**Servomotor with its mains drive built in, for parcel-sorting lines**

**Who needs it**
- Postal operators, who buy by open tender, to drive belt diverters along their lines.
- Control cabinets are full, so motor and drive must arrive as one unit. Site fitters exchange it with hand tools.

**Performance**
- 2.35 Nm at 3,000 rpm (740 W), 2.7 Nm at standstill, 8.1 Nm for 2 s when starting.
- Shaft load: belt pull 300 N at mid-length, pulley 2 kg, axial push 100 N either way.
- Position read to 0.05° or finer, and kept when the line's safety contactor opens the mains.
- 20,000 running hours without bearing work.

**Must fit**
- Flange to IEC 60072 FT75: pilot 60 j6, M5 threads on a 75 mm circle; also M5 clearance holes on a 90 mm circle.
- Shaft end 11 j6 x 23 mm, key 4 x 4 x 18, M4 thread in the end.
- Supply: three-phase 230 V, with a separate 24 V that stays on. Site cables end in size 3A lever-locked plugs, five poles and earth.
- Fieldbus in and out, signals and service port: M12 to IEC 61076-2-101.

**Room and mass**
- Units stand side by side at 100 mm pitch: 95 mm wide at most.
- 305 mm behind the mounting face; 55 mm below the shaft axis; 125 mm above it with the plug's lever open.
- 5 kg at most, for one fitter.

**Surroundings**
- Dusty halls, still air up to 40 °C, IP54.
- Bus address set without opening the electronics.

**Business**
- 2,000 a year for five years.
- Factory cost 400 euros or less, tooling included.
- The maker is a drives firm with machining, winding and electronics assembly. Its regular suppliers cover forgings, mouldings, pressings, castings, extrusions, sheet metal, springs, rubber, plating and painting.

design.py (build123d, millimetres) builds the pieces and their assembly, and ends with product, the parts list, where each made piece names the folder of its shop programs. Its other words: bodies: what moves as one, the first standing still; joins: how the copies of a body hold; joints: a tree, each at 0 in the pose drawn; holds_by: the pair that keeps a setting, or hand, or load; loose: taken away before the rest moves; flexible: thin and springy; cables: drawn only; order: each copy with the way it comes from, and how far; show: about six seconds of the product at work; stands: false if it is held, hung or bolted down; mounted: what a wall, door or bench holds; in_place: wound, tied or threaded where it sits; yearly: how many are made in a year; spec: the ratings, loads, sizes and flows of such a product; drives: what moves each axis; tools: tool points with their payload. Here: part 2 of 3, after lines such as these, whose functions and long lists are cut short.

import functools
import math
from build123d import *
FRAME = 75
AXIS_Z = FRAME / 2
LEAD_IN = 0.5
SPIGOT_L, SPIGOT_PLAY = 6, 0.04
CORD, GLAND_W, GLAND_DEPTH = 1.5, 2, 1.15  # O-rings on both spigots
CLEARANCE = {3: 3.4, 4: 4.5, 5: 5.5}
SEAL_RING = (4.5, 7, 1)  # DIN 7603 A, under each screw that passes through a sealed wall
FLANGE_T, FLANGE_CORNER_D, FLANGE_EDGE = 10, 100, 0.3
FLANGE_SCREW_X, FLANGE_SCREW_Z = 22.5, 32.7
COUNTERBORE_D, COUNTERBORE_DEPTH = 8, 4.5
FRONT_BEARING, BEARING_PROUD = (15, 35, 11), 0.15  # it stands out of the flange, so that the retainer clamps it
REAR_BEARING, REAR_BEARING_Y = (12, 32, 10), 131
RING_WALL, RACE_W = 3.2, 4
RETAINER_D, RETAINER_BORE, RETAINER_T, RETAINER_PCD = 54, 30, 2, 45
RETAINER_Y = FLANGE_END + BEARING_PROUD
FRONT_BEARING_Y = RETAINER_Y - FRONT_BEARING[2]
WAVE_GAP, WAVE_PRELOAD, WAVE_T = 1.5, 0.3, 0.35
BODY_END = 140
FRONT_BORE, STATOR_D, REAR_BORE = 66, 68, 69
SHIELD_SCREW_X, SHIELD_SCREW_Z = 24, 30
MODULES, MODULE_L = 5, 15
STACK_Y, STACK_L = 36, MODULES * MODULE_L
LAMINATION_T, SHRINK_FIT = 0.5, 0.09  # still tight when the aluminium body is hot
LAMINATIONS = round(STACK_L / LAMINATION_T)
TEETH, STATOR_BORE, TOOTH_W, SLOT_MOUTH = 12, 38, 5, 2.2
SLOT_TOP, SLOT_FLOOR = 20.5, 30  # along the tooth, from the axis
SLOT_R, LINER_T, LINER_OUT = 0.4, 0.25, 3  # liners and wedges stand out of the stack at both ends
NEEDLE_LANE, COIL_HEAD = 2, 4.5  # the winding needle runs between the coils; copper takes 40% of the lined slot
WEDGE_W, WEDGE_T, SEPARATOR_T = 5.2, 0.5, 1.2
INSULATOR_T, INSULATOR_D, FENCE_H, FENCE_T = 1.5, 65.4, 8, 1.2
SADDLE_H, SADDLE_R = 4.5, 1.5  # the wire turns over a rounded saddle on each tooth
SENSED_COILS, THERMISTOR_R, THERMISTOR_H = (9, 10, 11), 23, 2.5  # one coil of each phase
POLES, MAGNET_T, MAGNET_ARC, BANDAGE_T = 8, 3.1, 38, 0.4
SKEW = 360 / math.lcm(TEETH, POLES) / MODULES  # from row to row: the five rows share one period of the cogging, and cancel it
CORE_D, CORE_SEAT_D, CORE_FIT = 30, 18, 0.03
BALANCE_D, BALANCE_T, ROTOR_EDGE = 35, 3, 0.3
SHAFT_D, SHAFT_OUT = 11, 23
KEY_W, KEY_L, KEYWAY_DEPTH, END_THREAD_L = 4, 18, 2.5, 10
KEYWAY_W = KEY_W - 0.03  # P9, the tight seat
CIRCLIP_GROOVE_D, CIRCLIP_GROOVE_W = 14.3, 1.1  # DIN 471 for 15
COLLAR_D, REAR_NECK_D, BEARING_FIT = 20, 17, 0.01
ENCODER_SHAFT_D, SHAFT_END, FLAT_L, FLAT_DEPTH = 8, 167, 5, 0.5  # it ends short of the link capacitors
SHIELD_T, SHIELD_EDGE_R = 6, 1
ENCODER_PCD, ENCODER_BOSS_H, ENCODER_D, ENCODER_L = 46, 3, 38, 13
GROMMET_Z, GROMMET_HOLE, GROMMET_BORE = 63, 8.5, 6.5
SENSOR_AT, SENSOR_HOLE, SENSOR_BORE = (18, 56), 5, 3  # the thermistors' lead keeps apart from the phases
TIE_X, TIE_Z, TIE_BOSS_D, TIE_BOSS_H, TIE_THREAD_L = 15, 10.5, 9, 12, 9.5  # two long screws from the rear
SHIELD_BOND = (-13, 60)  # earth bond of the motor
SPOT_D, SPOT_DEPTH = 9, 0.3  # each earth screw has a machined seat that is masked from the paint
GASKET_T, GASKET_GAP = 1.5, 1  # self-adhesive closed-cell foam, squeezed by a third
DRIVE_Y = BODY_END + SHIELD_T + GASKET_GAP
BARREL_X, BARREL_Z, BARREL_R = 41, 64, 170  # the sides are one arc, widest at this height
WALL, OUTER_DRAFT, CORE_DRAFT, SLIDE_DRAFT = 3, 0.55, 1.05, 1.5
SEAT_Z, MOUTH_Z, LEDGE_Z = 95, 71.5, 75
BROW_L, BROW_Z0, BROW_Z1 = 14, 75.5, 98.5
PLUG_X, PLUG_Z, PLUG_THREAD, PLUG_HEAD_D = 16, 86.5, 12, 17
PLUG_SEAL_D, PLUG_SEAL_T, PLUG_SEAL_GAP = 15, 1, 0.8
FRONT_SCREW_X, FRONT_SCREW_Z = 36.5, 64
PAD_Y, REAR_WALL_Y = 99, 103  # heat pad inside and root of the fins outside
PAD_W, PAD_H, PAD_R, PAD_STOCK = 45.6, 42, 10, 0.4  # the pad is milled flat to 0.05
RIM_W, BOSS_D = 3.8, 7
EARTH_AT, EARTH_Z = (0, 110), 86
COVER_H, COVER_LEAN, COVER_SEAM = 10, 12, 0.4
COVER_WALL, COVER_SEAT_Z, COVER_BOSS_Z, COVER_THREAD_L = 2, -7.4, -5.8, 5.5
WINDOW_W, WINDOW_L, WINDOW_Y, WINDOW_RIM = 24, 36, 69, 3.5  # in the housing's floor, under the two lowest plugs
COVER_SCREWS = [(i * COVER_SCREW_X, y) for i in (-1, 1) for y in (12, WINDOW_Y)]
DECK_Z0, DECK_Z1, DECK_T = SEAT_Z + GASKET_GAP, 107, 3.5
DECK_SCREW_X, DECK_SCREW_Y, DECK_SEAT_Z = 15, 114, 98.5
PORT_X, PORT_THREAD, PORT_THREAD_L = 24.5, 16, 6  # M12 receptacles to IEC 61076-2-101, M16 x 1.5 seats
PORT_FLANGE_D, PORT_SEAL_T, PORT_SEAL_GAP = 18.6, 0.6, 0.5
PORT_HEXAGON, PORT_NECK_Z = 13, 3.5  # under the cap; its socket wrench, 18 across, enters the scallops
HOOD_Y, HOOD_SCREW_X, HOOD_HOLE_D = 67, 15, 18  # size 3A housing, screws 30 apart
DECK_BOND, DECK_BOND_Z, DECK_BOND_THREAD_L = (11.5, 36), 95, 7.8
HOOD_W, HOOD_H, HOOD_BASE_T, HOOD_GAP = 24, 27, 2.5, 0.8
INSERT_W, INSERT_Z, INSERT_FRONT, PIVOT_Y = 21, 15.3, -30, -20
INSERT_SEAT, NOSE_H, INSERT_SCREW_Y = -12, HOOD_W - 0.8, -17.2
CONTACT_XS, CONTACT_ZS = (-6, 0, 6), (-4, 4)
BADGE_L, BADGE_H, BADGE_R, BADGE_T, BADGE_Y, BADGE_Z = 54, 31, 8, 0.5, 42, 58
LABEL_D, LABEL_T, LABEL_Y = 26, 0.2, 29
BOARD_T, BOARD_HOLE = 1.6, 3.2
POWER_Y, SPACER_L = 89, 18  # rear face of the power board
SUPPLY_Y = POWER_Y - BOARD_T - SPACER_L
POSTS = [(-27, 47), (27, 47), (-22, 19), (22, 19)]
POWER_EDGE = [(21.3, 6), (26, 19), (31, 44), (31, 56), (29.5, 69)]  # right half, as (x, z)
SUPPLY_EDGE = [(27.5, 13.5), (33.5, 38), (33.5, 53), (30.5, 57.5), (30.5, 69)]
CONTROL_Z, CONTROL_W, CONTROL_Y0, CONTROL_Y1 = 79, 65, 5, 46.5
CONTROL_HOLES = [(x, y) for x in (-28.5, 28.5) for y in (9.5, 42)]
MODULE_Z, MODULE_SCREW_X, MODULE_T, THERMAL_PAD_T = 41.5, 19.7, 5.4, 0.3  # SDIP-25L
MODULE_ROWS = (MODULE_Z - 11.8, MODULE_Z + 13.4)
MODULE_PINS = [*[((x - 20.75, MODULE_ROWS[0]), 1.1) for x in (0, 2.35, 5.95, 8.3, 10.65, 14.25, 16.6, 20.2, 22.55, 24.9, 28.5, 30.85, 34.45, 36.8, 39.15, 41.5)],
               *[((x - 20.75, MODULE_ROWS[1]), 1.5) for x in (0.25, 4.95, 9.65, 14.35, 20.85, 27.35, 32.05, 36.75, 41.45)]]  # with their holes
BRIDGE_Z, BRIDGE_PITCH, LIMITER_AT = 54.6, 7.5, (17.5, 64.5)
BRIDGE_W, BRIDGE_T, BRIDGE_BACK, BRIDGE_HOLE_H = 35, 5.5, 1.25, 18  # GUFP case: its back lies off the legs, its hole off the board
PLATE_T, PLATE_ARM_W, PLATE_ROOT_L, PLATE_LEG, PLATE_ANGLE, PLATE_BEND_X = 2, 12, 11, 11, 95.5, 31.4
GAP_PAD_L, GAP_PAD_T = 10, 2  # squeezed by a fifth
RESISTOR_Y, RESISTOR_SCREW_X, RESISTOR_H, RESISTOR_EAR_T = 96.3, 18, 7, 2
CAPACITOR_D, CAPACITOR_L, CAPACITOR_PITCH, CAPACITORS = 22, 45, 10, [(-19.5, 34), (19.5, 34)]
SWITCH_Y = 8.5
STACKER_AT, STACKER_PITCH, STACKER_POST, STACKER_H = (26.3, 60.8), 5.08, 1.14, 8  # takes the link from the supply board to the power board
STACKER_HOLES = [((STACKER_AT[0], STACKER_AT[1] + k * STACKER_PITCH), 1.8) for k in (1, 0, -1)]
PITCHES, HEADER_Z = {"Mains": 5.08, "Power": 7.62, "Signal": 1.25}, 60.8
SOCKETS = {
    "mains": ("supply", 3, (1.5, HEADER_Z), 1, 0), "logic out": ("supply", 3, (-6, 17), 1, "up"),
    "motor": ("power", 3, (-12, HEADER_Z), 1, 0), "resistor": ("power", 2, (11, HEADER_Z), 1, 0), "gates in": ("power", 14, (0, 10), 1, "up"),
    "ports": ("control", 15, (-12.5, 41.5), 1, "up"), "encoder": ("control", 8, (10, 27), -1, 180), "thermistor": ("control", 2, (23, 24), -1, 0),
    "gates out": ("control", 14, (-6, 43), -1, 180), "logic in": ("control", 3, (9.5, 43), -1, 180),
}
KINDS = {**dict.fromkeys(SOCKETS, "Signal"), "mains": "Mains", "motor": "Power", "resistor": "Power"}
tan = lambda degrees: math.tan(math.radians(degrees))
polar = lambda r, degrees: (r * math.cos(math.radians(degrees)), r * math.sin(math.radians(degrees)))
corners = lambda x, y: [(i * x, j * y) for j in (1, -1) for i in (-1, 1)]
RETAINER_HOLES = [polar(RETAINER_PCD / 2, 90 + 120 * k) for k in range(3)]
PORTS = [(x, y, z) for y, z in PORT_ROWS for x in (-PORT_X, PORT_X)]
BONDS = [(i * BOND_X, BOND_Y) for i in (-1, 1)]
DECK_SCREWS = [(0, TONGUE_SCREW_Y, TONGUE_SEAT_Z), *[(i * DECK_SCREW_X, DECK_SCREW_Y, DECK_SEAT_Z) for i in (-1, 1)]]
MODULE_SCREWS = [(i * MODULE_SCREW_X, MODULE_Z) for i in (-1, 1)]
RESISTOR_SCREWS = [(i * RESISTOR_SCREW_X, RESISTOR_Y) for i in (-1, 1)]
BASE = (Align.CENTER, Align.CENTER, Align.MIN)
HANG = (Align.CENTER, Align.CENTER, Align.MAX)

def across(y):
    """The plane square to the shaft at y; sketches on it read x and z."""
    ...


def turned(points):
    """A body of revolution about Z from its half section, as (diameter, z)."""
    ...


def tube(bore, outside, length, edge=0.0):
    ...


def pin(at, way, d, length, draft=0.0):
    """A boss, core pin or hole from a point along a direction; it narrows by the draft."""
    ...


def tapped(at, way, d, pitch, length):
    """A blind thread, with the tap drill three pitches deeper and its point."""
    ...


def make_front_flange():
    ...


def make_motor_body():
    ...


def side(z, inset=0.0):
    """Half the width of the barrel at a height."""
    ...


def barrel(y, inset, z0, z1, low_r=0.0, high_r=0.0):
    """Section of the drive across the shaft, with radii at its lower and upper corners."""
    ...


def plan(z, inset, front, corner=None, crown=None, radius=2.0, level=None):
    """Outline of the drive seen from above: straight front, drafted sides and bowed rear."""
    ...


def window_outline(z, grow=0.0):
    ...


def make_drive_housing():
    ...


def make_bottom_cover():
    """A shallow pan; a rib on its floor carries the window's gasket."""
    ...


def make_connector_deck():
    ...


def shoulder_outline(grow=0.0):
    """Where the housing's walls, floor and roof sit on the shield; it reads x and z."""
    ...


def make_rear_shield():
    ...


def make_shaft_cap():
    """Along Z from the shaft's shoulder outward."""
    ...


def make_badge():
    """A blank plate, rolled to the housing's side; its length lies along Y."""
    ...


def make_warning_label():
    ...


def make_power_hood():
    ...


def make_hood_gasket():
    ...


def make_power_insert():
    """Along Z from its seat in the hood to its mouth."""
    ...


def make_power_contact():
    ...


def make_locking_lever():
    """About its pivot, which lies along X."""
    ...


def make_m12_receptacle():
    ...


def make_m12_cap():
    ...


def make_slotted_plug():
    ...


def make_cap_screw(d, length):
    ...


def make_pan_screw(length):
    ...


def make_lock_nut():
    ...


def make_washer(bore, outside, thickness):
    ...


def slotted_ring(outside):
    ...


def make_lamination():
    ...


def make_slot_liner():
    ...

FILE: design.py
def wedge_points():
    """A T: its cap lies behind the liner's lips and shuts the slot, and its stem parts the two phases."""
    c, s = polar(1, 180 / TEETH)
    lips, stem = SLOT_TOP + LINER_T, SEPARATOR_T / 2
    half = [((u - y * s) / c, y) for u, y in ((lips, SLOT_MOUTH / 2), (lips, WEDGE_W / 2), (lips + WEDGE_T, WEDGE_W / 2), (lips + WEDGE_T, stem), (SLOT_FLOOR - LINER_T - 0.05, stem))]
    return [*[(x, -y) for x, y in half], *half[::-1]]


@functools.cache
def make_slot_wedge():
    with BuildPart() as wedge:
        with BuildSketch():
            Polygon(*wedge_points(), align=None)
        extrude(amount=STACK_L + 2 * LINER_OUT)
    return wedge.part


@functools.cache
def make_end_insulator():
    """Covers the stack's end; a ring outside and a post on each tooth fence the coil heads in."""
    r, lean = INSULATOR_D / 2, FENCE_H * tan(1)
    with BuildPart() as insulator:
        extrude(slotted_ring(INSULATOR_D), INSULATOR_T)
        z0, z1 = INSULATOR_T, INSULATOR_T + FENCE_H
        add(turned([(2 * r, z0), (2 * (r - lean), z1), (2 * (r - lean - FENCE_T), z1), (2 * (r - 2 * lean - FENCE_T), z0)]))
        with BuildSketch(Plane.XY.offset(z0)):
            with PolarLocations((STATOR_BORE / 2 + SLOT_TOP) / 2, TEETH):
                RectangleRounded(FENCE_T + 0.1, TOOTH_W + 2, 0.4)
        extrude(amount=FENCE_H, taper=1)
        with BuildPart(mode=Mode.PRIVATE) as saddle:
            with BuildSketch(Plane.YZ.offset(SLOT_TOP - 0.5)) as section:
                Rectangle(TOOTH_W, SADDLE_H, align=(Align.CENTER, Align.MIN))
                fillet(section.vertices().group_by(Axis.Y)[-1], SADDLE_R)
            extrude(amount=r - 1 - (SLOT_TOP - 0.5))
        with PolarLocations(0, TEETH):
            add(saddle.part)
        with BuildSketch():
            with PolarLocations((SLOT_TOP + SLOT_FLOOR + 1) / 2, TEETH):
                RectangleRounded(SLOT_FLOOR - SLOT_TOP, TOOTH_W - 2.6, 0.6)
        extrude(amount=SADDLE_H - 1.3, taper=2, mode=Mode.SUBTRACT)
    return insulator.part


@functools.cache
def make_coil():
    """The winding round the tooth that lies along +X; its middle is at z = 0."""
    window = STACK_L + 2 * SADDLE_H
    with BuildPart() as coil:
        for u in (SLOT_TOP + LINER_T + WEDGE_T + 0.05, SLOT_FLOOR - LINER_T - 0.1):
            half = u * tan(180 / TEETH) - NEEDLE_LANE / 2 / math.cos(math.pi / TEETH)
            with BuildSketch(Plane.YZ.offset(u)):
                RectangleRounded(2 * half, window + 2 * COIL_HEAD, half - 2.2)
        loft(ruled=True)
        with BuildSketch(Plane.YZ):
            RectangleRounded(TOOTH_W + 2 * LINER_T, window, SADDLE_R)
        extrude(amount=STATOR_D, mode=Mode.SUBTRACT)
    return coil.part


@functools.cache
def make_thermistor():
    """One bead of the triplet, in its sleeves."""
    with BuildPart() as bead:
        Box(3, 4, THERMISTOR_H, align=BASE)
        fillet(bead.edges().filter_by(lambda e: e.center().Z > 0.1), 0.8)
    return bead.part


def shaft_section(stock=0.0):
    """Half section of the shaft, with grinding stock on its seats."""
    c, more = LEAD_IN + stock, 2 * stock
    end, core, pickup = SHAFT_D + more, CORE_SEAT_D + CORE_FIT + more, ENCODER_SHAFT_D - 0.02 + more
    front, rear = (bearing[0] + BEARING_FIT + more for bearing in (FRONT_BEARING, REAR_BEARING))
    core_y0, core_y1, rear_end = STACK_Y - BALANCE_T, STACK_Y + STACK_L + BALANCE_T + 1, REAR_BEARING_Y + REAR_BEARING[2] + 1
    return [(end - 2 * c, -SHAFT_OUT), (end, c - SHAFT_OUT), (end, 0), (front - 2 * c, 0), (front, c), (front, RETAINER_Y), (COLLAR_D, RETAINER_Y),
            (COLLAR_D, core_y0), (core, core_y0), (core, core_y1 - 1), (REAR_NECK_D, core_y1), (REAR_NECK_D, REAR_BEARING_Y), (rear, REAR_BEARING_Y),
            (rear, rear_end - c), (rear - 2 * c, rear_end), (pickup, rear_end), (pickup, SHAFT_END - c), (pickup - 2 * c, SHAFT_END)]


@functools.cache
def make_shaft():
    with BuildPart() as shaft:
        add(turned([(0, -SHAFT_OUT), *shaft_section(), (0, SHAFT_END)]))
        add(Pos(0, 0, FRONT_BEARING_Y - CIRCLIP_GROOVE_W) * tube(CIRCLIP_GROOVE_D, COLLAR_D, CIRCLIP_GROOVE_W), mode=Mode.SUBTRACT)
        with BuildSketch(Plane((0, SHAFT_D / 2 - KEYWAY_DEPTH, -SHAFT_OUT / 2), x_dir=(0, 0, 1), z_dir=(0, 1, 0))):
            SlotOverall(KEY_L, KEYWAY_W)
        extrude(amount=KEY_W, mode=Mode.SUBTRACT)
        with Locations((0, ENCODER_SHAFT_D / 2 - FLAT_DEPTH, SHAFT_END - FLAT_L)):
            Box(ENCODER_SHAFT_D, 2, FLAT_L, align=(Align.CENTER, Align.MIN, Align.MIN), mode=Mode.SUBTRACT)
        add(tapped((0, 0, -SHAFT_OUT), (0, 0, 1), 4, 0.7, END_THREAD_L), mode=Mode.SUBTRACT)
    return shaft.part


@functools.cache
def make_key():
    with BuildPart() as key:
        with BuildSketch(Plane((0, 0, 0), x_dir=(0, 0, 1), z_dir=(0, 1, 0))):
            SlotOverall(KEY_L, KEY_W)
        extrude(amount=KEY_W)
    return key.part


@functools.cache
def make_rotor_core():
    return tube(CORE_SEAT_D, CORE_D, STACK_L, ROTOR_EDGE)


@functools.cache
def make_balance_ring():
    return tube(CORE_SEAT_D, BALANCE_D, BALANCE_T, ROTOR_EDGE)


@functools.cache
def make_magnet():
    with BuildPart() as magnet:
        with BuildSketch(Plane.XZ):
            with Locations((CORE_D / 2, 0)):
                Rectangle(MAGNET_T, MODULE_L, align=Align.MIN)
        revolve(axis=Axis.Z, revolution_arc=MAGNET_ARC)
    return magnet.part


@functools.cache
def make_bandage():
    return tube(CORE_D + 2 * MAGNET_T, CORE_D + 2 * (MAGNET_T + BANDAGE_T), STACK_L)


@functools.cache
def make_inner_ring(bore, outside, width):
    with BuildPart() as ring:
        add(tube(bore, bore + 2 * RING_WALL, width))
        add(Pos(0, 0, (width - RACE_W) / 2) * tube(bore + 2 * RING_WALL - 1.2, outside, RACE_W), mode=Mode.SUBTRACT)
    return ring.part


@functools.cache
def make_outer_ring(bore, outside, width):
    with BuildPart() as ring:
        add(tube(bore + 2 * RING_WALL + 0.6, outside, width, 0.3))
        add(Pos(0, 0, (width - RACE_W) / 2 + 0.02) * tube(bore + 2 * RING_WALL - 1.16, outside - 2, RACE_W - 0.04))
    return ring.part


@functools.cache
def make_bearing_retainer():
    with BuildPart() as retainer:
        with BuildSketch():
            Circle(RETAINER_D / 2)
            Circle(RETAINER_BORE / 2, mode=Mode.SUBTRACT)
            with Locations(*RETAINER_HOLES):
                Circle(CLEARANCE[3] / 2, mode=Mode.SUBTRACT)
        extrude(amount=RETAINER_T)
    return retainer.part


@functools.cache
def make_circlip():
    with BuildPart() as clip:
        with BuildSketch():
            with Locations((0, -0.5)):
                Circle(8.9)
            with Locations((-2.8, 8.6), (2.8, 8.6)):
                Circle(1.9)
                Circle(0.85, mode=Mode.SUBTRACT)
            Circle(CIRCLIP_GROOVE_D / 2, mode=Mode.SUBTRACT)
            Rectangle(2, 12, align=(Align.CENTER, Align.MIN), mode=Mode.SUBTRACT)
        extrude(amount=1)
    return clip.part


@functools.cache
def make_wave_spring():
    """Free, it is 2.5 high."""
    rise, quarter = WAVE_GAP + WAVE_PRELOAD - WAVE_T, 7
    with BuildPart() as spring:
        with BuildSketch(Plane.XZ) as wave:
            with BuildLine():
                crests = [(k * quarter, rise * (k % 2)) for k in range(-3, 4)]
                for lift in (0, WAVE_T):
                    for a, b in zip(crests, crests[1:]):
                        Spline((a[0], a[1] + lift), (b[0], b[1] + lift), tangents=[(1, 0), (1, 0)])
                for x, z in (crests[0], crests[-1]):
                    Line((x, z), (x, z + WAVE_T))
            make_face()
        extrude(wave.sketch, 20, both=True)
        add(Pos(0, 0, -1) * tube(26, REAR_BEARING[1] - 0.6, 5), mode=Mode.INTERSECT)
    return spring.part


@functools.cache
def make_o_ring(bore):
    with BuildPart() as ring:
        Torus((bore + CORD) / 2, CORD / 2)
    return ring.part


@functools.cache
def make_grommet(hole, bore):
    lip = hole + 2
    return turned([(bore, -1.2), (lip, -1.2), (lip, 0), (hole, 0), (hole, SHIELD_T), (lip, SHIELD_T), (lip, SHIELD_T + 1.2), (bore, SHIELD_T + 1.2)])


TETHER_T, ENCODER_HUB_D = 0.5, 12
ENCODER_Y = BODY_END + SHIELD_T + ENCODER_BOSS_H
SET_SCREW_Y = SHAFT_END - FLAT_L / 2


@functools.cache
def make_encoder_body():
    with BuildPart() as encoder:
        add(tube(ENCODER_HUB_D + 0.06, ENCODER_D, ENCODER_L, 0.3))
        with BuildSketch():
            SlotOverall(ENCODER_PCD + 7, 8)
            Circle(ENCODER_D / 2 - 2, mode=Mode.SUBTRACT)
            with Locations((-ENCODER_PCD / 2, 0), (ENCODER_PCD / 2, 0)):
                Circle(CLEARANCE[3] / 2, mode=Mode.SUBTRACT)
        extrude(amount=TETHER_T)
        add(pin((-10, 14, 6), (0, 1, 0), 5, 5))  # cable outlet
    return encoder.part


@functools.cache
def make_encoder_hub():
    length = SHAFT_END - ENCODER_Y
    with BuildPart() as hub:
        add(turned([(ENCODER_SHAFT_D, -1.1), (14, -1.1), (14, -0.1), (ENCODER_HUB_D, -0.1), (ENCODER_HUB_D, ENCODER_L + 0.1), (16, ENCODER_L + 0.1), (16, length), (ENCODER_SHAFT_D, length)]))
        add(pin((0, 0, SET_SCREW_Y - ENCODER_Y), (0, 1, 0), 3, 10), mode=Mode.SUBTRACT)
    return hub.part


@functools.cache
def make_set_screw():
    with BuildPart() as screw:
        add(turned([(0, -4), (2.3, -4), (3, -3.64), (3, 0), (0, 0)]))
        with BuildSketch():
            RegularPolygon(0.75, 6, major_radius=False)
        extrude(amount=-1.56, mode=Mode.SUBTRACT)
    return screw.part


# Gaskets, boards and the drive's bought parts.


def housing_gasket_sketch():
    with BuildSketch() as gasket:
        add(Plane.XZ.to_local_coords(barrel(0, 0, 0, FRAME, 1, 1)))
        add(Plane.XZ.to_local_coords(barrel(0, WALL + 0.05, WALL + 0.05, MOUTH_Z, 3, 1)), mode=Mode.SUBTRACT)
        with Locations((-FRONT_SCREW_X, FRONT_SCREW_Z), (FRONT_SCREW_X, FRONT_SCREW_Z)):
            Circle(4.8)
        add(Plane.XZ.to_local_coords(barrel(0, 0, 0, FRAME, 1, 1)), mode=Mode.INTERSECT)
        add(shoulder_outline(0.2), mode=Mode.SUBTRACT)
        with Locations((-FRONT_SCREW_X, FRONT_SCREW_Z), (FRONT_SCREW_X, FRONT_SCREW_Z)):
            Circle(CLEARANCE[3] / 2, mode=Mode.SUBTRACT)
    return gasket.sketch


@functools.cache
def make_housing_gasket():
    with BuildPart() as gasket:
        extrude(housing_gasket_sketch(), GASKET_T, dir=(0, 0, 1))
    return gasket.part


@functools.cache
def make_deck_gasket():
    holes = [(i * DECK_SCREW_X, DECK_SCREW_Y) for i in (-1, 1)]
    with BuildPart() as gasket:
        with BuildSketch():
            add(plan(0, 0.2, 0.3, level=SEAT_Z))
            add(plan(0, RIM_W, RIM_W, radius=3, level=SEAT_Z), mode=Mode.SUBTRACT)
            with Locations(*holes):
                Circle(8)
            with Locations(*holes):
                Circle(4.7, mode=Mode.SUBTRACT)
        extrude(amount=GASKET_T, dir=(0, 0, 1))
    return gasket.part


@functools.cache
def make_cover_gasket():
    with BuildPart() as gasket:
        with BuildSketch():
            add(window_outline(0, WINDOW_RIM))
            add(window_outline(0), mode=Mode.SUBTRACT)
        extrude(amount=GASKET_T, dir=(0, 0, 1))
    return gasket.part


def upright_board(edge, holes):
    with BuildPart() as board:
        with BuildSketch():
            Polygon(*edge, *[(-x, y) for x, y in edge[::-1]], align=None)
            for (x, y), d in holes:
                with Locations((x, y)):
                    Circle(d / 2, mode=Mode.SUBTRACT)
        extrude(amount=BOARD_T)
    return board.part


POWER_OPENINGS = [*[(at, 6.4) for at in MODULE_SCREWS], *[((i * TIE_X, TIE_Z), 5) for i in (-1, 1)]]  # for the module's screws and the tie screws


@functools.cache
def make_power_board():
    return upright_board(POWER_EDGE, [*[(at, BOARD_HOLE) for at in POSTS], *POWER_OPENINGS, *MODULE_PINS, *STACKER_HOLES])


@functools.cache
def make_supply_board():
    return upright_board(SUPPLY_EDGE, [*[(at, BOARD_HOLE) for at in POSTS], *[((x + i * CAPACITOR_PITCH / 2, z), 2) for x, z in CAPACITORS for i in (-1, 1)], *STACKER_HOLES])


CONTROL_EDGE = [(CONTROL_W / 2 - 1.5, CONTROL_Y0), (CONTROL_W / 2, CONTROL_Y0 + 1.5), (CONTROL_W / 2, CONTROL_Y1)]


@functools.cache
def make_control_board():
    return upright_board(CONTROL_EDGE, [(at, BOARD_HOLE) for at in CONTROL_HOLES])


@functools.cache
def make_power_module():
    """Its heat face at z = 0; the pins rise to the board."""
    reach = PAD_Y - THERMAL_PAD_T - POWER_Y
    with BuildPart() as module:
        Box(44.4, 22, MODULE_T, align=BASE)
        for row, hole in zip(MODULE_ROWS, (1.1, 1.5)):
            y = row - MODULE_Z
            with Locations(*[(x, 0, 3) for (x, z), _ in MODULE_PINS if z == row]):
                with Locations((0, y / 2)):
                    Box(hole + 0.6, abs(y), 0.5, align=BASE)
                with Locations((0, y)):
                    Box(hole + 0.6, 0.5, reach - 3, align=BASE)
                    Box(hole - 0.4, 0.5, reach - 2 + BOARD_T, align=BASE)
        with Locations((-MODULE_SCREW_X, 0), (MODULE_SCREW_X, 0)):
            Hole(CLEARANCE[3] / 2)
    return module.part


@functools.cache
def make_thermal_pad():
    with BuildPart() as pad:
        with BuildSketch():
            RectangleRounded(PAD_W - 0.6, 22, 2)
            with Locations((-MODULE_SCREW_X, 0), (MODULE_SCREW_X, 0)):
                Circle(CLEARANCE[3] / 2, mode=Mode.SUBTRACT)
        extrude(amount=THERMAL_PAD_T)
    return pad.part


@functools.cache
def make_braking_resistor():
    with BuildPart() as resistor:
        Box(2 * RESISTOR_SCREW_X + 7, 12, RESISTOR_EAR_T, align=BASE)
        Box(2 * RESISTOR_SCREW_X - 7, 12, RESISTOR_H, align=BASE)
        with Locations((-RESISTOR_SCREW_X, 0), (RESISTOR_SCREW_X, 0)):
            Hole(CLEARANCE[3] / 2)
    return resistor.part


@functools.cache
def make_link_capacitor():
    with BuildPart() as capacitor:
        Cylinder(CAPACITOR_D / 2, CAPACITOR_L, align=BASE)
        fillet(capacitor.edges().group_by(Axis.Z)[-1], 1)
    return capacitor.part


@functools.cache
def make_bridge_rectifier():
    """It stands on the shoulders of its five legs, which lie along X."""
    with BuildPart() as bridge:
        with Locations((0, BRIDGE_BACK - BRIDGE_T / 2, 3)):
            Box(BRIDGE_W, BRIDGE_T, 25, align=BASE)
        with GridLocations(BRIDGE_PITCH, 0, 5, 1):
            Box(2.4, 0.6, 3, align=BASE)
        add(pin((0, BRIDGE_BACK, BRIDGE_HOLE_H), (0, -1, 0), CLEARANCE[3], BRIDGE_T), mode=Mode.SUBTRACT)
    return bridge.part


def plate_leg():
    """The middle of the right leg's outer face, with Z outward."""
    bend = Pos(PLATE_BEND_X, -PLATE_ARM_W / 2, -PLATE_T) * Rot(0, PLATE_ANGLE, 0)
    return bend * Pos(PLATE_LEG / 2, 0, 2 * PLATE_T)


@functools.cache
def make_heat_plate():
    """Carries the rectifier's heat to both walls of the housing; its origin lies on the rectifier's back, at the screw."""
    with BuildPart() as plate:
        with BuildSketch(Plane.XZ):
            with BuildLine():
                flat = Line((0, PLATE_T / 2), (PLATE_BEND_X, PLATE_T / 2))
                bend = JernArc(flat @ 1, flat % 1, 1.5 * PLATE_T, -PLATE_ANGLE)
                Line(bend @ 1, bend @ 1 + (bend % 1) * PLATE_LEG)
            trace(line_width=PLATE_T)
        extrude(amount=PLATE_ARM_W, dir=(0, -1, 0))
        mirror(about=Plane.YZ)
        Box(BRIDGE_W, PLATE_ROOT_L, PLATE_T, align=(Align.CENTER, Align.MIN, Align.MIN))
        fillet(plate.edges().filter_by(Axis.Z).filter_by(lambda e: abs(abs(e.center().X) - BRIDGE_W / 2) < 0.1), PLATE_T)
        Hole(CLEARANCE[3] / 2)
    return plate.part


@functools.cache
def make_gap_pad():
    with BuildPart() as pad:
        with BuildSketch():
            RectangleRounded(GAP_PAD_L, PLATE_ARM_W, 1)
        extrude(amount=GAP_PAD_T)
    return pad.part


@functools.cache
def make_inrush_limiter():
    """A disc on two kinked legs, 7.5 apart along X."""
    with BuildPart() as limiter:
        add(pin((0, -2.1, 9), (0, 1, 0), 12, 4.2))
        fillet(limiter.edges().filter_by(GeomType.CIRCLE), 1.5)
        with GridLocations(7.5, 0, 2, 1):
            Box(0.8, 2.6, 7, align=BASE)
    return limiter.part


@functools.cache
def make_link_socket():
    with BuildPart() as socket:
        Box(STACKER_PITCH, 3 * STACKER_PITCH, STACKER_H, align=BASE)
        with Locations((0, 0, STACKER_H)), GridLocations(0, STACKER_PITCH, 1, 3):
            Box(STACKER_POST, STACKER_POST, STACKER_H - 1, align=HANG, mode=Mode.SUBTRACT)
            Cone(STACKER_POST / 2, 2, 1.2, align=HANG, mode=Mode.SUBTRACT)  # lead-in
    return socket.part


@functools.cache
def make_link_pins():
    with BuildPart() as pins:
        Box(STACKER_PITCH, 3 * STACKER_PITCH, 2.5, align=BASE)
        with GridLocations(0, STACKER_PITCH, 1, 3):
            Box(STACKER_POST, STACKER_POST, SPACER_L - 2, align=BASE)
    return pins.part


@functools.cache
def make_spacer():
    with BuildPart() as spacer:
        with BuildSketch():
            RegularPolygon(2.5, 6, major_radius=False)
        extrude(amount=SPACER_L)
        Cylinder(1.5, 6, align=HANG)
        with Locations((0, 0, SPACER_L)):
            Hole(1.5, 7)
    return spacer.part


@functools.cache
def make_address_switch():
    """Its dial faces -Y, in line with a slotted plug."""
    dial = PLUG_Z - CONTROL_Z - BOARD_T
    with BuildPart() as switch:
        Box(10, 6.5, dial + 5, align=BASE)
        add(pin((0, -3, dial), (0, -1, 0), 5, 1))
        with Locations((0, -4, dial)):
            Box(0.8, 1.4, 3.5, mode=Mode.SUBTRACT)
    return switch.part


@functools.cache
def make_ring_terminal():
    with BuildPart() as lug:
        with BuildSketch():
            Circle(4)
            Rectangle(3.6, 8, align=(Align.CENTER, Align.MAX))
            Circle(2.15, mode=Mode.SUBTRACT)
        extrude(amount=0.8)
        add(pin((0, -6, 1.8), (0, -1, 0), 3.6, 5))
    return lug.part


TAB_W, TAB_REACH, TAB_H, FLAG_H, FLAG_L = 6.3, 7, 10, 10.3, 9  # flat tab 6.3 x 0.8 to DIN 46244


@functools.cache
def make_earth_tab():
    """Its foot lies under the screw, and its blade stands up in front."""
    with BuildPart() as tab:
        with BuildSketch():
            Circle(4)
            Rectangle(TAB_W, TAB_REACH, align=(Align.CENTER, Align.MAX))
            Circle(2.15, mode=Mode.SUBTRACT)
        extrude(amount=0.8)
        with Locations((0, -TAB_REACH)):
            Box(TAB_W, 0.8, TAB_H, align=BASE)
    return tab.part


@functools.cache
def make_earth_receptacle():
    """In its place on a tab; the lead leaves toward -X."""
    with BuildPart() as receptacle:
        with Locations((0, -TAB_REACH, 2)):
            Box(TAB_W + 1.3, 2.6, FLAG_H - 2, align=BASE)
            Box(TAB_W, 0.8, TAB_H - 2, align=BASE, mode=Mode.SUBTRACT)
        add(pin((3, -TAB_REACH, FLAG_H + 1.2), (-1, 0, 0), 3, FLAG_L))
    return receptacle.part


def socket_sizes(poles, kind):
    """Width, height, back, mouth and pocket floor of a header, then its plug's length and height."""
    span = (poles - 1) * PITCHES[kind]
    if kind == "Signal":
        return span + 4.5, 4.25, -1.6, 2.45, -0.6, 2.8, 4.1
    return span + (7 if kind == "Mains" else 7.7), 8.6, -2, 10, 1.7, 10, 15


def plug_nose(poles, kind):
    width, height, _, mouth, floor, _, _ = socket_sizes(poles, kind)
    with BuildPart() as nose:
        with BuildSketch(across(mouth)):
            with Locations((0, height / 2)):
                Rectangle(width - 2, height - 1.6)
            with Locations((1 - width / 2, 0.8)):
                Rectangle(1.4, 1.4, rotation=45, mode=Mode.SUBTRACT)  # polarising key
        extrude(amount=mouth - floor)
    return nose.part


@functools.cache
def make_socket(poles, kind):
    """It stands on z = 0 with its mouth toward +Y."""
    width, height, back, mouth, *_ = socket_sizes(poles, kind)
    with BuildPart() as socket:
        with Locations((0, back, 0)):
            Box(width, mouth - back, height, align=(Align.CENTER, Align.MIN, Align.MIN))
        add(plug_nose(poles, kind), mode=Mode.SUBTRACT)
    return socket.part


@functools.cache
def make_plug(poles, kind):
    width, _, _, mouth, _, length, height = socket_sizes(poles, kind)
    with BuildPart() as plug:
        with Locations((0, mouth, 0.3)):
            Box(width - 0.8, length, height - 0.3, align=(Align.CENTER, Align.MIN, Align.MIN))
        add(plug_nose(poles, kind))
    return plug.part


# Places

MOTOR = Pos(0, 0, COVER_H)  # the motor's underside lies this far above the bottom cover's
SHAFT_Z = COVER_H + AXIS_Z


def motor(y, x=0.0, z=0.0, turn=0.0):
    """At a station of the motor, with Z to the rear and Y up."""
    return Location(Plane((x, y, SHAFT_Z + z), x_dir=(-1, 0, 0), z_dir=(0, 1, 0))) * Rot(0, 0, turn)


def facing(x, y, z, turn=0.0):
    """With Z to the front and Y up."""
    return Location((x, y, z), (90, 0, 0)) * Rot(0, 0, turn)


def backing(x, y, z):
    """With Z to the rear."""
    return Location((x, y, z), (-90, 0, 0))


DRIVE = MOTOR * Pos(0, DRIVE_Y, 0)
HOOD = DRIVE * Pos(0, HOOD_Y, DECK_Z1 + HOOD_GAP)
BADGE = DRIVE * Pos(side(BADGE_Z, BADGE_Y * tan(OUTER_DRAFT)), BADGE_Y, BADGE_Z) * Rot(0, 0, OUTER_DRAFT) * Rot(0, 90 + math.degrees(math.asin((BARREL_Z - BADGE_Z) / BARREL_R)), 0)
BOARDS = {"power": DRIVE * facing(0, POWER_Y, 0), "supply": DRIVE * facing(0, SUPPLY_Y, 0), "control": DRIVE * Pos(0, 0, CONTROL_Z)}
SQUEEZE = GASKET_T - GASKET_GAP
STACK_END = STACK_Y + STACK_L
HEAD_Y = STACK_END + SADDLE_H + COIL_HEAD
TOOTH_PITCH = 360 / TEETH
RING_T, LUG_T, LOCK_WASHER = SEAL_RING[2], 0.8, (4.3, 8, 0.5)
HEAT_PLATE = DRIVE * Pos(0, SUPPLY_Y - BOARD_T - BRIDGE_HOLE_H, BRIDGE_Z + BRIDGE_BACK)
# The bare seats of the supply's earth and of the deck's bond in the housing, of both ends of the motor's bond, and of the bond on the deck.
# On each the serrated washer lies under the lug, and bites into the casting.
EARTHS = [place * Pos(0, 0, -SPOT_DEPTH) for place in (
    DRIVE * Pos(*EARTH_AT, EARTH_Z), DRIVE * Pos(*BONDS[1], LEDGE_Z) * Rot(0, 0, 15), motor(BODY_END + SHIELD_T, SHIELD_BOND[0], SHIELD_BOND[1] - AXIS_Z, 75),
    DRIVE * Pos(*BONDS[0], LEDGE_Z), DRIVE * Pos(*DECK_BOND, DECK_BOND_Z) * Rot(0, 180, 0))]
LUGS = [place * Pos(0, 0, LOCK_WASHER[2]) for place in EARTHS]  # two tabs, then three ring terminals


def socket_place(name):
    board, poles, (x, y), face, mouth = SOCKETS[name]
    on = BOARDS[board] * Pos(x, y, BOARD_T * (face > 0))
    flip = Rot(0, 90 - 90 * face, 0)
    if mouth == "up":
        _, height, back, *_ = socket_sizes(poles, "Signal")
        return on * flip * Pos(0, height / 2, -back) * Rot(90, 0, 0)
    return on * Rot(0, 0, mouth) * flip


def sockets_of(poles, kind):
    return [name for name, socket in SOCKETS.items() if socket[1] == poles and KINDS[name] == kind]


def fitted(make, poles, kind="Signal"):
    return [socket_place(name) * make(poles, kind) for name in sockets_of(poles, kind)]


if __name__ == "__main__":
    assembly = Compound(children=[
        motor(FLANGE_T) * make_motor_body(),  # Motor body-1
        motor(0) * make_front_flange(),  # Front flange-1
        motor(FLANGE_T + SPIGOT_L / 2) * make_o_ring(FRONT_BORE - 2 * CORD + 0.3),  # Front O-ring-1
        *[facing(x, COUNTERBORE_DEPTH, SHAFT_Z + z) * make_cap_screw(4, 16) for x, z in corners(FLANGE_SCREW_X, FLANGE_SCREW_Z)],  # Flange screw
        MOTOR * Pos(0, LABEL_Y, FRAME) * make_warning_label(),  # Warning label-1
        *[motor(STACK_Y + k * LAMINATION_T) * make_lamination() for k in range(LAMINATIONS)],  # Lamination
        facing(0, STACK_Y, SHAFT_Z) * make_end_insulator(),  # End insulator-1
        motor(STACK_END) * make_end_insulator(),  # End insulator-2
        *[motor(STACK_Y - LINER_OUT, turn=TOOTH_PITCH * (k + 0.5)) * make_slot_liner() for k in range(TEETH)],  # Slot liner
        *[motor(STACK_Y + STACK_L / 2, turn=TOOTH_PITCH * k) * make_coil() for k in range(TEETH)],  # Coil
        *[motor(STACK_Y - LINER_OUT, turn=TOOTH_PITCH * (k + 0.5)) * make_slot_wedge() for k in range(TEETH)],  # Slot wedge
        *[motor(HEAD_Y, turn=TOOTH_PITCH * (k - 1)) * Pos(THERMISTOR_R, 0) * make_thermistor() for k in SENSED_COILS],  # Thermistor
        motor(0) * make_shaft(),  # Shaft-1
        motor(-SHAFT_OUT / 2, z=SHAFT_D / 2 - KEYWAY_DEPTH) * make_key(),  # Key-1
        facing(0, 0, SHAFT_Z) * make_shaft_cap(),  # Shaft cap-1
        motor(STACK_Y) * make_rotor_core(),  # Rotor core-1
        *[motor(y) * make_balance_ring() for y in (STACK_Y - BALANCE_T, STACK_END)],  # Balance ring
        *[motor(STACK_Y + row * MODULE_L, turn=360 / POLES * k + SKEW * row) * make_magnet() for row in range(MODULES) for k in range(POLES)],  # Magnet
        motor(STACK_Y) * make_bandage(),  # Bandage-1
        motor(FRONT_BEARING_Y) * make_inner_ring(*FRONT_BEARING),  # Front bearing inner ring-1
        motor(FRONT_BEARING_Y) * make_outer_ring(*FRONT_BEARING),  # Front bearing outer ring-1
        motor(FRONT_BEARING_Y - 1) * make_circlip(),  # Circlip-1
        motor(RETAINER_Y) * make_bearing_retainer(),  # Bearing retainer-1
        *[motor(RETAINER_Y + RETAINER_T) * Pos(x, y) * make_cap_screw(3, 8) for x, y in RETAINER_HOLES],  # Retainer screw

        motor(REAR_BEARING_Y) * make_inner_ring(*REAR_BEARING),  # Rear bearing inner ring-1
        motor(REAR_BEARING_Y) * make_outer_ring(*REAR_BEARING),  # Rear bearing outer ring-1
        motor(REAR_BEARING_Y + REAR_BEARING[2] - WAVE_PRELOAD / 2) * make_wave_spring(),  # Wave spring-1
        MOTOR * Pos(0, BODY_END, 0) * make_rear_shield(),  # Rear shield-1
        motor(BODY_END - SPIGOT_L / 2) * make_o_ring(REAR_BORE - 2 * CORD + 0.3),  # Rear O-ring-1
        MOTOR * backing(0, BODY_END, GROMMET_Z) * make_grommet(GROMMET_HOLE, GROMMET_BORE),  # Grommet-1
        MOTOR * backing(SENSOR_AT[0], BODY_END, SENSOR_AT[1]) * make_grommet(SENSOR_HOLE, SENSOR_BORE),  # Sensor grommet-1
        *[motor(BODY_END + SHIELD_T, x, z) * make_washer(*SEAL_RING) for x, z in corners(SHIELD_SCREW_X, SHIELD_SCREW_Z)],  # Shield screw seal
        *[motor(BODY_END + SHIELD_T + RING_T, x, z) * make_cap_screw(4, 16) for x, z in corners(SHIELD_SCREW_X, SHIELD_SCREW_Z)],  # Shield screw
        motor(ENCODER_Y) * make_encoder_body(),  # Encoder body-1
        motor(ENCODER_Y) * make_encoder_hub(),  # Encoder hub-1
        Pos(0, SET_SCREW_Y, SHAFT_Z + ENCODER_SHAFT_D / 2 - FLAT_DEPTH + 4) * make_set_screw(),  # Encoder set screw-1
        *[motor(ENCODER_Y + TETHER_T, i * ENCODER_PCD / 2) * make_pan_screw(6) for i in (-1, 1)],  # Encoder screw
        DRIVE * facing(0, SQUEEZE, 0) * make_housing_gasket(),  # Housing gasket-1
        DRIVE * make_drive_housing(),  # Drive housing-1
        *[MOTOR * facing(i * FRONT_SCREW_X, BODY_END, FRONT_SCREW_Z) * make_pan_screw(14) for i in (-1, 1)],  # Housing screw
        *[DRIVE * backing(i * TIE_X, REAR_WALL_Y, TIE_Z) * make_washer(*SEAL_RING) for i in (-1, 1)],  # Sealing washer
        *[DRIVE * backing(i * TIE_X, REAR_WALL_Y + RING_T, TIE_Z) * make_cap_screw(4, 100) for i in (-1, 1)],  # Tie screw
        *[DRIVE * facing(i * PLUG_X, (PLUG_SEAL_T - PLUG_SEAL_GAP) / 2 - BROW_L, PLUG_Z) * make_washer(PLUG_THREAD, PLUG_SEAL_D, PLUG_SEAL_T) for i in (-1, 1)],  # Plug gasket
        *[DRIVE * facing(x, -BROW_L, PLUG_Z, turn) * make_slotted_plug() for x, turn in ((-PLUG_X, 80), (PLUG_X, 22))],  # Slotted plug
        BADGE * make_badge(),  # Badge-1
        DRIVE * make_bottom_cover(),  # Bottom cover-1
        DRIVE * Pos(0, 0, -GASKET_GAP) * make_cover_gasket(),  # Cover gasket-1
        *[DRIVE * Location((x, y, COVER_SEAT_Z), (180, 0, 0)) * make_pan_screw(6) for x, y in COVER_SCREWS],  # Cover screw
        DRIVE * facing(0, PAD_Y, MODULE_Z) * make_thermal_pad(),  # Thermal pad-1
        DRIVE * facing(0, PAD_Y - THERMAL_PAD_T, MODULE_Z) * make_power_module(),  # Power module-1
        *[DRIVE * facing(x, PAD_Y - THERMAL_PAD_T - MODULE_T, z) * make_cap_screw(3, 12) for x, z in MODULE_SCREWS],  # Module screw
        BOARDS["power"] * make_power_board(),  # Power board-1
        *[BOARDS["power"] * Pos(x, z, BOARD_T) * make_spacer() for x, z in POSTS],  # Spacer
        BOARDS["power"] * Pos(*STACKER_AT, BOARD_T) * make_link_socket(),  # Link socket-1
        BOARDS["supply"] * Pos(*STACKER_AT) * Rot(0, 180, 0) * make_link_pins(),  # Link pins-1
        BOARDS["supply"] * make_supply_board(),  # Supply board-1
        BOARDS["supply"] * Pos(0, BRIDGE_Z, BOARD_T) * make_bridge_rectifier(),  # Bridge rectifier-1
        HEAT_PLATE * make_heat_plate(),  # Heat plate-1
        *[HEAT_PLATE * turn * plate_leg() * make_gap_pad() for turn in (Pos(), Pos(0, -PLATE_ARM_W) * Rot(0, 0, 180))],  # Gap pad
        HEAT_PLATE * Location((0, 0, -BRIDGE_T), (180, 0, 0)) * make_cap_screw(3, 12),  # Rectifier screw-1
        HEAT_PLATE * Pos(0, 0, PLATE_T) * make_lock_nut(),  # Rectifier nut-1
        BOARDS["supply"] * Pos(*LIMITER_AT, BOARD_T) * make_inrush_limiter(),  # Inrush limiter-1
        *[BOARDS["supply"] * Pos(x, z, BOARD_T) * make_link_capacitor() for x, z in CAPACITORS],  # Link capacitor
        *[BOARDS["supply"] * Pos(x, z, BOARD_T) * make_pan_screw(6) for x, z in POSTS],  # Supply board screw
        BOARDS["control"] * make_control_board(),  # Control board-1
        *[BOARDS["control"] * Pos(i * PLUG_X, SWITCH_Y, BOARD_T) * make_address_switch() for i in (-1, 1)],  # Address switch
        *[BOARDS["control"] * Pos(x, y, BOARD_T) * make_pan_screw(6) for x, y in CONTROL_HOLES],  # Control board screw
        *fitted(make_socket, 3, "Mains"),  # Mains header 3P
        *fitted(make_plug, 3, "Mains"),  # Mains plug 3P
        *fitted(make_socket, 2, "Power"),  # Power header 2P
        *fitted(make_plug, 2, "Power"),  # Power plug 2P
        *fitted(make_socket, 3, "Power"),  # Power header 3P
        *fitted(make_plug, 3, "Power"),  # Power plug 3P
        *fitted(make_socket, 2),  # Signal header 2P
        *fitted(make_plug, 2),  # Signal plug 2P
        *fitted(make_socket, 3),  # Signal header 3P
        *fitted(make_plug, 3),  # Signal plug 3P
        *fitted(make_socket, 8),  # Signal header 8P
        *fitted(make_plug, 8),  # Signal plug 8P
        *fitted(make_socket, 14),  # Signal header 14P
        *fitted(make_plug, 14),  # Signal plug 14P
        *fitted(make_socket, 15),  # Signal header 15P
        *fitted(make_plug, 15),  # Signal plug 15P
        DRIVE * Pos(0, RESISTOR_Y, LEDGE_Z) * make_braking_resistor(),  # Braking resistor-1
        *[DRIVE * Pos(x, y, LEDGE_Z + RESISTOR_EAR_T) * make_pan_screw(6) for x, y in RESISTOR_SCREWS],  # Resistor screw
        *[place * make_washer(*LOCK_WASHER) for place in EARTHS],  # Earth washer
        *[place * make_earth_tab() for place in LUGS[:2]],  # Earth tab
        *[place * make_earth_receptacle() for place in LUGS[:2]],  # Earth receptacle
        *[place * make_ring_terminal() for place in LUGS[2:]],  # Earth ring terminal
        LUGS[0] * Pos(0, 0, LUG_T) * make_cap_screw(4, 8),  # Earth screw-1
        *[place * Pos(0, 0, LUG_T) * make_cap_screw(4, 8) for place in LUGS[1:]],  # Bond screw
        DRIVE * Pos(0, 0, SEAT_Z - SQUEEZE) * make_deck_gasket(),  # Deck gasket-1
        DRIVE * make_connector_deck(),  # Connector deck-1
        *[DRIVE * Pos(*seat) * make_washer(*SEAL_RING) for seat in DECK_SCREWS[1:]],  # Deck screw seal
        *[DRIVE * Pos(x, y, z + RING_T * (y > 0)) * make_cap_screw(4, 10) for x, y, z in DECK_SCREWS],  # Deck screw
        *[DRIVE * Pos(x, y, z + (PORT_SEAL_GAP - PORT_SEAL_T) / 2) * make_washer(PORT_THREAD, PORT_FLANGE_D, PORT_SEAL_T) for x, y, z in PORTS],  # Receptacle gasket
        *[DRIVE * Pos(*seat) * make_m12_receptacle() for seat in PORTS],  # M12 receptacle
        *[DRIVE * Pos(x, y, z + PORT_NECK_Z) * make_m12_cap() for x, y, z in PORTS],  # M12 cap
        HOOD * Pos(0, 0, -(1 + HOOD_GAP) / 2) * make_hood_gasket(),  # Hood gasket-1
        HOOD * make_power_hood(),  # Power hood-1
        HOOD * facing(0, INSERT_SEAT, INSERT_Z) * make_power_insert(),  # Power insert-1
        HOOD * Location((0, INSERT_SCREW_Y, INSERT_Z - NOSE_H / 2), (180, 0, 0)) * make_pan_screw(5),  # Insert screw-1
        *[HOOD * facing(x, INSERT_SEAT, INSERT_Z + z) * make_power_contact() for z in CONTACT_ZS for x in CONTACT_XS],  # Power contact
        HOOD * Pos(0, PIVOT_Y, INSERT_Z) * make_locking_lever(),  # Locking lever-1
        *[HOOD * Pos(i * HOOD_SCREW_X, 0, HOOD_BASE_T) * make_pan_screw(8) for i in (-1, 1)],  # Hood screw
    ])


# Wiring and order of assembly.

FRONT, REAR, UP, DOWN, LEFT, RIGHT = [0, -1, 0], [0, 1, 0], [0, 0, 1], [0, 0, -1], [-1, 0, 0], [1, 0, 0]
copies = lambda name, count, first=1: [f"{name}-{k}" for k in range(first, first + count)]
put = lambda what, way, travel: {"put": [what] if isinstance(what, str) else what, "from": way, "travel": travel}
group = lambda name, *steps: {"group": name, "steps": list(steps)}
first = lambda name: {"put": [name]}
thread = lambda male, d, pitch, a, b: {"male": male, "d": d, "pitch": pitch, "from": a, "to": b}


def part_of_socket(name, part):
    poles, kind = SOCKETS[name][1], KINDS[name]
    return f"{kind} {part} {poles}P-{sockets_of(poles, kind).index(name) + 1}"


def direction(place, x, y, z):
    return [round(v, 6) for v in (place * Pos(x, y, z)).position - place.position]


def solder_headers(board):
    return [put(part_of_socket(name, "header"), direction(BOARDS[board], 0, 0, s[3]), 15) for name, s in SOCKETS.items() if s[0] == board]


def plug_in(*names, travel=40):
    return [put(part_of_socket(name, "plug"), direction(socket_place(name), 0, 1, 0), travel) for name in names]


def earth(k, way):
    lug = f"Earth tab-{k}" if k < 3 else f"Earth ring terminal-{k - 2}"
    return [put(f"Earth washer-{k}", way, 25), put(lug, way, 25), put(f"Bond screw-{k - 1}" if k > 1 else "Earth screw-1", way, 30)]


def at(x, y, z, way):
    """A cable's point in the drive's stations."""
    return ["frame", list((DRIVE * Pos(x, y, z)).position), way]


def at_plug(name, x=0.0, leaving=False):
    """Where a lead meets the back of its plug; x is measured across the drive."""
    _, height, _, mouth, _, length, _ = socket_sizes(SOCKETS[name][1], KINDS[name])
    place = socket_place(name)
    return ["frame", list((place * Pos(0, mouth + length, height / 2)).position + Vector(x, 0, 0)), direction(place, 0, 1 if leaving else -1, 0)]


def at_lug(k, leaving=False):
    """Where a lead meets the barrel of an earth ring terminal."""
    return ["frame", list((LUGS[k] * Pos(0, -11, 1.8)).position), direction(LUGS[k], 0, -1 if leaving else 1, 0)]


def at_tab(k):
    """Where a lead meets the barrel of an earth receptacle."""
    return ["frame", list((LUGS[k] * Pos(3 - FLAG_L, -TAB_REACH, FLAG_H + 1.2)).position), direction(LUGS[k], 1, 0, 0)]


def at_port(k):
    x, y, z = PORTS[k]
    return at(x, y, z - PORT_THREAD_L, DOWN)


def round_stator(degrees, r, y, along=0.0, rise=0.0):
    """A point over the rear coil heads, heading round the stator or along it."""
    (x, z), (tx, tz) = polar(r, degrees), polar(along, degrees + 90)
    return ["frame", [x, y, SHAFT_Z + z], [tx, rise, tz]]


def jumper(start, end, r, y):
    """Joins the rear heads of two coils."""
    return wire(0.8, "copper", round_stator(start + 4, r, HEAD_Y, rise=1), round_stator(start + 4 + 2.1 * (y - HEAD_Y), r, y, along=1),
                *[round_stator(a, r, y, along=1) for a in range(start + 30, end - 29, 30)],
                round_stator(end - 4 - 2.1 * (y - HEAD_Y), r, y, along=1), round_stator(end - 4, r, HEAD_Y, rise=-1))


wire = lambda d, finish, *points: {"d": d, "finish": finish, "through": list(points)}
through_grommet = lambda x, z: [at(x, -10, GROMMET_Z + z, REAR), at(x, 2, GROMMET_Z + z, REAR)]
CONTACT_Y, CONTACT_Z = HOOD_Y + INSERT_SEAT, DECK_Z1 + HOOD_GAP + INSERT_Z
at_contact = lambda column, row: at(CONTACT_XS[column], CONTACT_Y, CONTACT_Z + CONTACT_ZS[row], REAR)
at_bead = lambda degrees, rise: round_stator(degrees, THERMISTOR_R, HEAD_Y + THERMISTOR_H, rise=rise)
MAINS_X, RESISTOR_X = SOCKETS["mains"][2][0], SOCKETS["resistor"][2][0]
EARTH_WIRE, SHEATHED = "green and yellow silicone", "grey silicone"

# Rails
#   Mains, 3 x 230 V, 3.7 A (11 A for 2 s): power insert -> mains plug (320 V, 16 A) -> fuses, X capacitors and bridge rectifier on the supply board,
#     then varistor, inrush limiter with the relay that bypasses it once the link has settled over 240 V, common-mode choke, and Y capacitors to an earthed screw.
#   Link, 325 V (390 V in braking), 2.7 A (11 A for 2 s): link capacitors, each with up to 2 A of ripple -> link pins (16 A) -> power module and brake chopper.
#   Gate supply, 15 V, 85 mA with the relay's coil, at the link's potential, and logic, 24 V, 60 mA: two windings of the 5 W flyback converter on the supply board.
#     The backup pins of the power insert feed the logic as well. 5 V, 0.25 A: step-down converter on the control board; from it 3.3 V there (0.1 A) and on the power board (30 mA).
#   Earth: power insert -> locking receptacle on a tab with a screw of its own in the drive housing; one bond from the housing to the motor, one to the deck.
#     The logic's 0 V is earthed at a screw of the control board, and reinforced insulation parts it from all that is live.
# Loads and inputs
#   Motor, 0.96 Nm/A and 4.2 ohm a phase when hot, 200 V at 3,000 rpm, 2.8 A at stall and 8.5 A (12 A crest) for 2 s:
#     power module (600 V, 20 A) -> motor plug (630 V, 16 A) -> three leads through the grommet.
#   The module shuts itself off at 22 A in the link's return or 27 A in its plus, and reports it. Sensors at the heat wall and in the air derate and stop the drive.
#   Braking resistor: chopper transistor and freewheel diode -> resistor plug. Encoder (5 V) and thermistors: their plugs under the control board.
#   RS-232 and signals in front, bus in and bus out behind: one sheathed lead from each to the ports plug on the control board. Backup: two sleeved leads to the same plug.
#   Stop: the machine's contactor opens the mains, and the backup keeps the count; the unit has no button, brake or fan.
# The deck's leads lie in loops, so that it stands on edge on the left rim while its two plugs and two earth receptacles are pushed home from above.
# The control board is plugged to the encoder and the thermistors before it is laid down; its two other leads are plugged in through the window in the floor.
CABLES = [
    *[wire(1.8, colour, at_contact(i + 1, 0), at(x, 64, 110, DOWN), at(x, 64, 103.8, DOWN), at(x, 70, 97.8, REAR), at(x, 90, 97.8, REAR), at(x, 95.6, 92.3, DOWN), at(x, 90, 86.8, FRONT),
           at(x, 80, 86.8, FRONT), at(MAINS_X + i * PITCHES["Mains"], 69.5, 86.8, FRONT), at_plug("mains", i * PITCHES["Mains"]))
      for i, colour in zip((-1, 0, 1), ("brown silicone", "black silicone", "grey silicone")) for x in [MAINS_X + 2.1 * i]],
    wire(1.8, EARTH_WIRE, at_contact(1, 1), at(0, 73, 113, DOWN), at(-2, 73, 103, [-0.4, -0.1, -1]), at(-8, 63, 93, [-0.1, -1, -0.1]), at(-14.3, 56.7, 92.5, LEFT), at(-20.5, 63, 92.5, REAR),
         at(-19, 80, 93, REAR), at(-19, 96, 95.5, [0, 1, 0.2]), at(-12.5, 103, 97.7, RIGHT), at_tab(0)),
    wire(1.8, EARTH_WIRE, at_lug(2, True), at(-29.5, 8, 57, [0, 1, 0.25]), at(-25, 35, 66, [0.2, 1, 0.35]), at(-22.8, 50, 71.5, [0, 1, 0.3]), at(-26, 68, 76.5, [-0.1, 1, 0.1]), at_lug(3)),
    wire(1.8, EARTH_WIRE, at_lug(4, True), at(17.3, 19, 91.5, [1, 0, -0.3]), at(23, 25, 90, REAR), at(20, 39, 89.5, [-0.6, 1, 0]), at(5, 46, 89, LEFT), at(-1, 52, 89, REAR), at(5, 58, 89, RIGHT),
         at(18.2, 70, 88, REAR), at(18.2, 81, 87, REAR), at_tab(1)),
    # The backup's two leads are sleeved, as they pass the mains leads.
    wire(1.6, "red silicone", at_contact(0, 1), at(-6, 66, 116, DOWN), at(-6, 66, 106, DOWN), at(-11.5, 63, 100.5, [-1, -0.3, 0]), at(-23, 64, 100.5, LEFT), at(-30, 56, 100, FRONT),
         at(-25, 44, 97, [0.6, -1, -0.4]), at_plug("ports", -9)),
    wire(1.6, "blue silicone", at_contact(2, 1), at(6, 68.5, 116, DOWN), at(6, 68.5, 107.5, DOWN), at(0, 68.5, 101.5, LEFT), at(-8.5, 62.5, 98.2, [-0.8, -0.7, -0.3]), at(-18, 58.5, 97.5, [-1, -0.4, 0]),
         at(-22, 49, 96, [0.3, -1, -0.3]), at_plug("ports", -7.2)),
    *[wire(1.4, "white PTFE", at(RESISTOR_X + 2.3 * i, RESISTOR_Y, LEDGE_Z + RESISTOR_H, UP), at(RESISTOR_X + 3 * i, 89.5, 88, FRONT), at_plug("resistor", i * PITCHES["Power"] / 2)) for i in (-1, 1)],
    *[wire(1.7, colour, round_stator(angle, r, HEAD_Y, rise=1), *through_grommet(1.7 * i, gz), at(x, 30, 67, [-0.2, 1, 0.15]), at(x, 50, 71, [0, 1, 0.25]),
           at(x, 65, 80.5, [0, 0.7, 1]), at(x + 2.5 + 3 * i, 76, 88, [0.4 + 0.4 * i, 1, 0]), at_plug("motor", i * PITCHES["Power"]))
      for angle, r, i, gz, colour in zip((120, 90, 60), (23, 27.2, 26.5), (-1, 0, 1), (-0.9, 1.7, -0.9), ("blue silicone", "red silicone", "black silicone")) for x in [2.5 * i - 16.5]],
    *[jumper(start + 90 * k, start + 90 * (k + 1), r, HEAD_Y + 4 + n) for n, (start, r) in enumerate(((60, 25.5), (90, 27), (120, 28.5))) for k in range(3)],  # four coils in series
    *[jumper(start, start + 30, 23, HEAD_Y + 3) for start in (330, 360)],  # star point
    *[wire(1.4, "white PTFE", at_bead(a + 2, 1), round_stator(a + 15, THERMISTOR_R, HEAD_Y + 7.5, along=1), at_bead(a + 28, -1)) for a in (240, 270)],  # the three beads in series
    wire(2, "white PTFE", at_bead(303, 1), *[round_stator(a, THERMISTOR_R, HEAD_Y + 9, along=1) for a in (320, 350, 385)], *[at(SENSOR_AT[0], y, SENSOR_AT[1], REAR) for y in (-10, 2)],
         at(21, 36, 60, [0, 1, 0.1]), at(22, 44, 68.5, UP), at(23, 36, 76.9, FRONT), at_plug("thermistor")),
    wire(3, SHEATHED, at(10, ENCODER_Y - DRIVE_Y + 6, AXIS_Z + 19, UP), at(9.5, 18, 66.3, REAR), at(9, 26, 66.3, REAR), at(18.8, 35.8, 66.3, RIGHT), at(28.6, 26, 66.3, FRONT),
         at(27.5, 19, 67.5, [-0.4, -1, 0.3]), at(18.3, 12.3, 72.3, [-1, 0, 0.5]), at_plug("encoder")),
    wire(2.4, SHEATHED, at_port(0), at(-17, 15.5, 93.5, RIGHT), at(-9.5, 23, 93.5, REAR), at(-13, 34, 95, [-0.2, 1, 0]), at_plug("ports", -1.3)),
    wire(2.4, SHEATHED, at_port(1), at(26, 23, 93.5, [0.2, 1, 0]), at(27, 45, 96, REAR), at(18, 54, 97, LEFT), at(8, 50, 96, [-1, -0.7, 0]), at(1, 45, 95, [-1, -0.55, 0]), at_plug("ports", 6.7)),
    wire(2.4, SHEATHED, at_port(2), at(-27, 75.5, 90.5, [-0.3, -1, 0]), at(-31, 55, 89, FRONT), at(-31.3, 31, 90, FRONT), at(-24, 23.5, 92, [1, 0, 0.2]), at(-16.5, 33, 94.8, [0, 1, 0.1]), at_plug("ports", -4.7)),
    wire(2.4, SHEATHED, at_port(3), at(27, 75.5, 90.5, [0.3, -1, 0]), at(31, 55, 89, FRONT), at(31, 29, 87.5, FRONT), at(22, 20, 86.5, LEFT), at(3, 20, 86.5, LEFT),
         at(-5.5, 25, 90.3, [-0.55, 1, 0.7]), at(-9, 34, 95, [-0.2, 1, 0]), at_plug("ports", 2.7)),
    wire(3, SHEATHED, at_plug("gates in", leaving=True), at(0, 62, 9.5, FRONT), at(-2, 44, 10, FRONT), at(-3, 33, 21, UP), at(-3, 33, 46, UP), at(-5, 28.5, 67, UP), at_plug("gates out")),
    wire(2, SHEATHED, at_plug("logic out", leaving=True), at(2, 42, 17, [0.2, -1, 0]), at(3, 33, 26, UP), at(3, 33, 50, UP), at(6.5, 31.2, 70, [0.25, 0, 1]), at_plug("logic in")),
]

MAGNETS, LAMINAS, CONTACTS = copies("Magnet", MODULES * POLES), copies("Lamination", LAMINATIONS), copies("Power contact", 6)
ENCODER = "hollow-shaft optical encoder 38 mm, bore 8, 2048 pulses with commutation tracks, 5 V, rated to 120 C"
HOOD_UNIT = "angled panel connector size 3A with locking lever and male insert, 5 poles and earth, 400 V 16 A"
BLACK = "#1c1a1f paint"

product = {
    "name": "Servomotor with integrated drive, 75 mm frame, 2.7 Nm",
    "yearly": 2000,
    "pieces": {
        "Motor body": {"folder": "motor_body", "material": "aluminium 6063-T6", "finish": BLACK},
        "Front flange": {"folder": "front_flange", "material": "aluminium 6061-T6", "finish": "aluminium"},
        "Rear shield": {"folder": "rear_shield", "material": "aluminium A380", "finish": BLACK},
        "Drive housing": {"folder": "drive_housing", "material": "aluminium A380", "finish": BLACK},
        "Connector deck": {"folder": "connector_deck", "material": "aluminium A380", "finish": BLACK},
        "Bottom cover": {"folder": "bottom_cover", "material": "PBT-GF30 V0", "finish": "#1c1a1f plastic"},
        "Shaft": {"folder": "shaft", "material": "steel C45", "finish": "steel"},
        "Shaft cap": {"folder": "shaft_cap", "material": "LDPE", "finish": "#ffe81a plastic", "flexible": True},
        "Lamination": {"folder": "lamination", "material": "electrical steel M400-50A", "finish": "steel"},  # insulated on both faces by the strip's bonding varnish
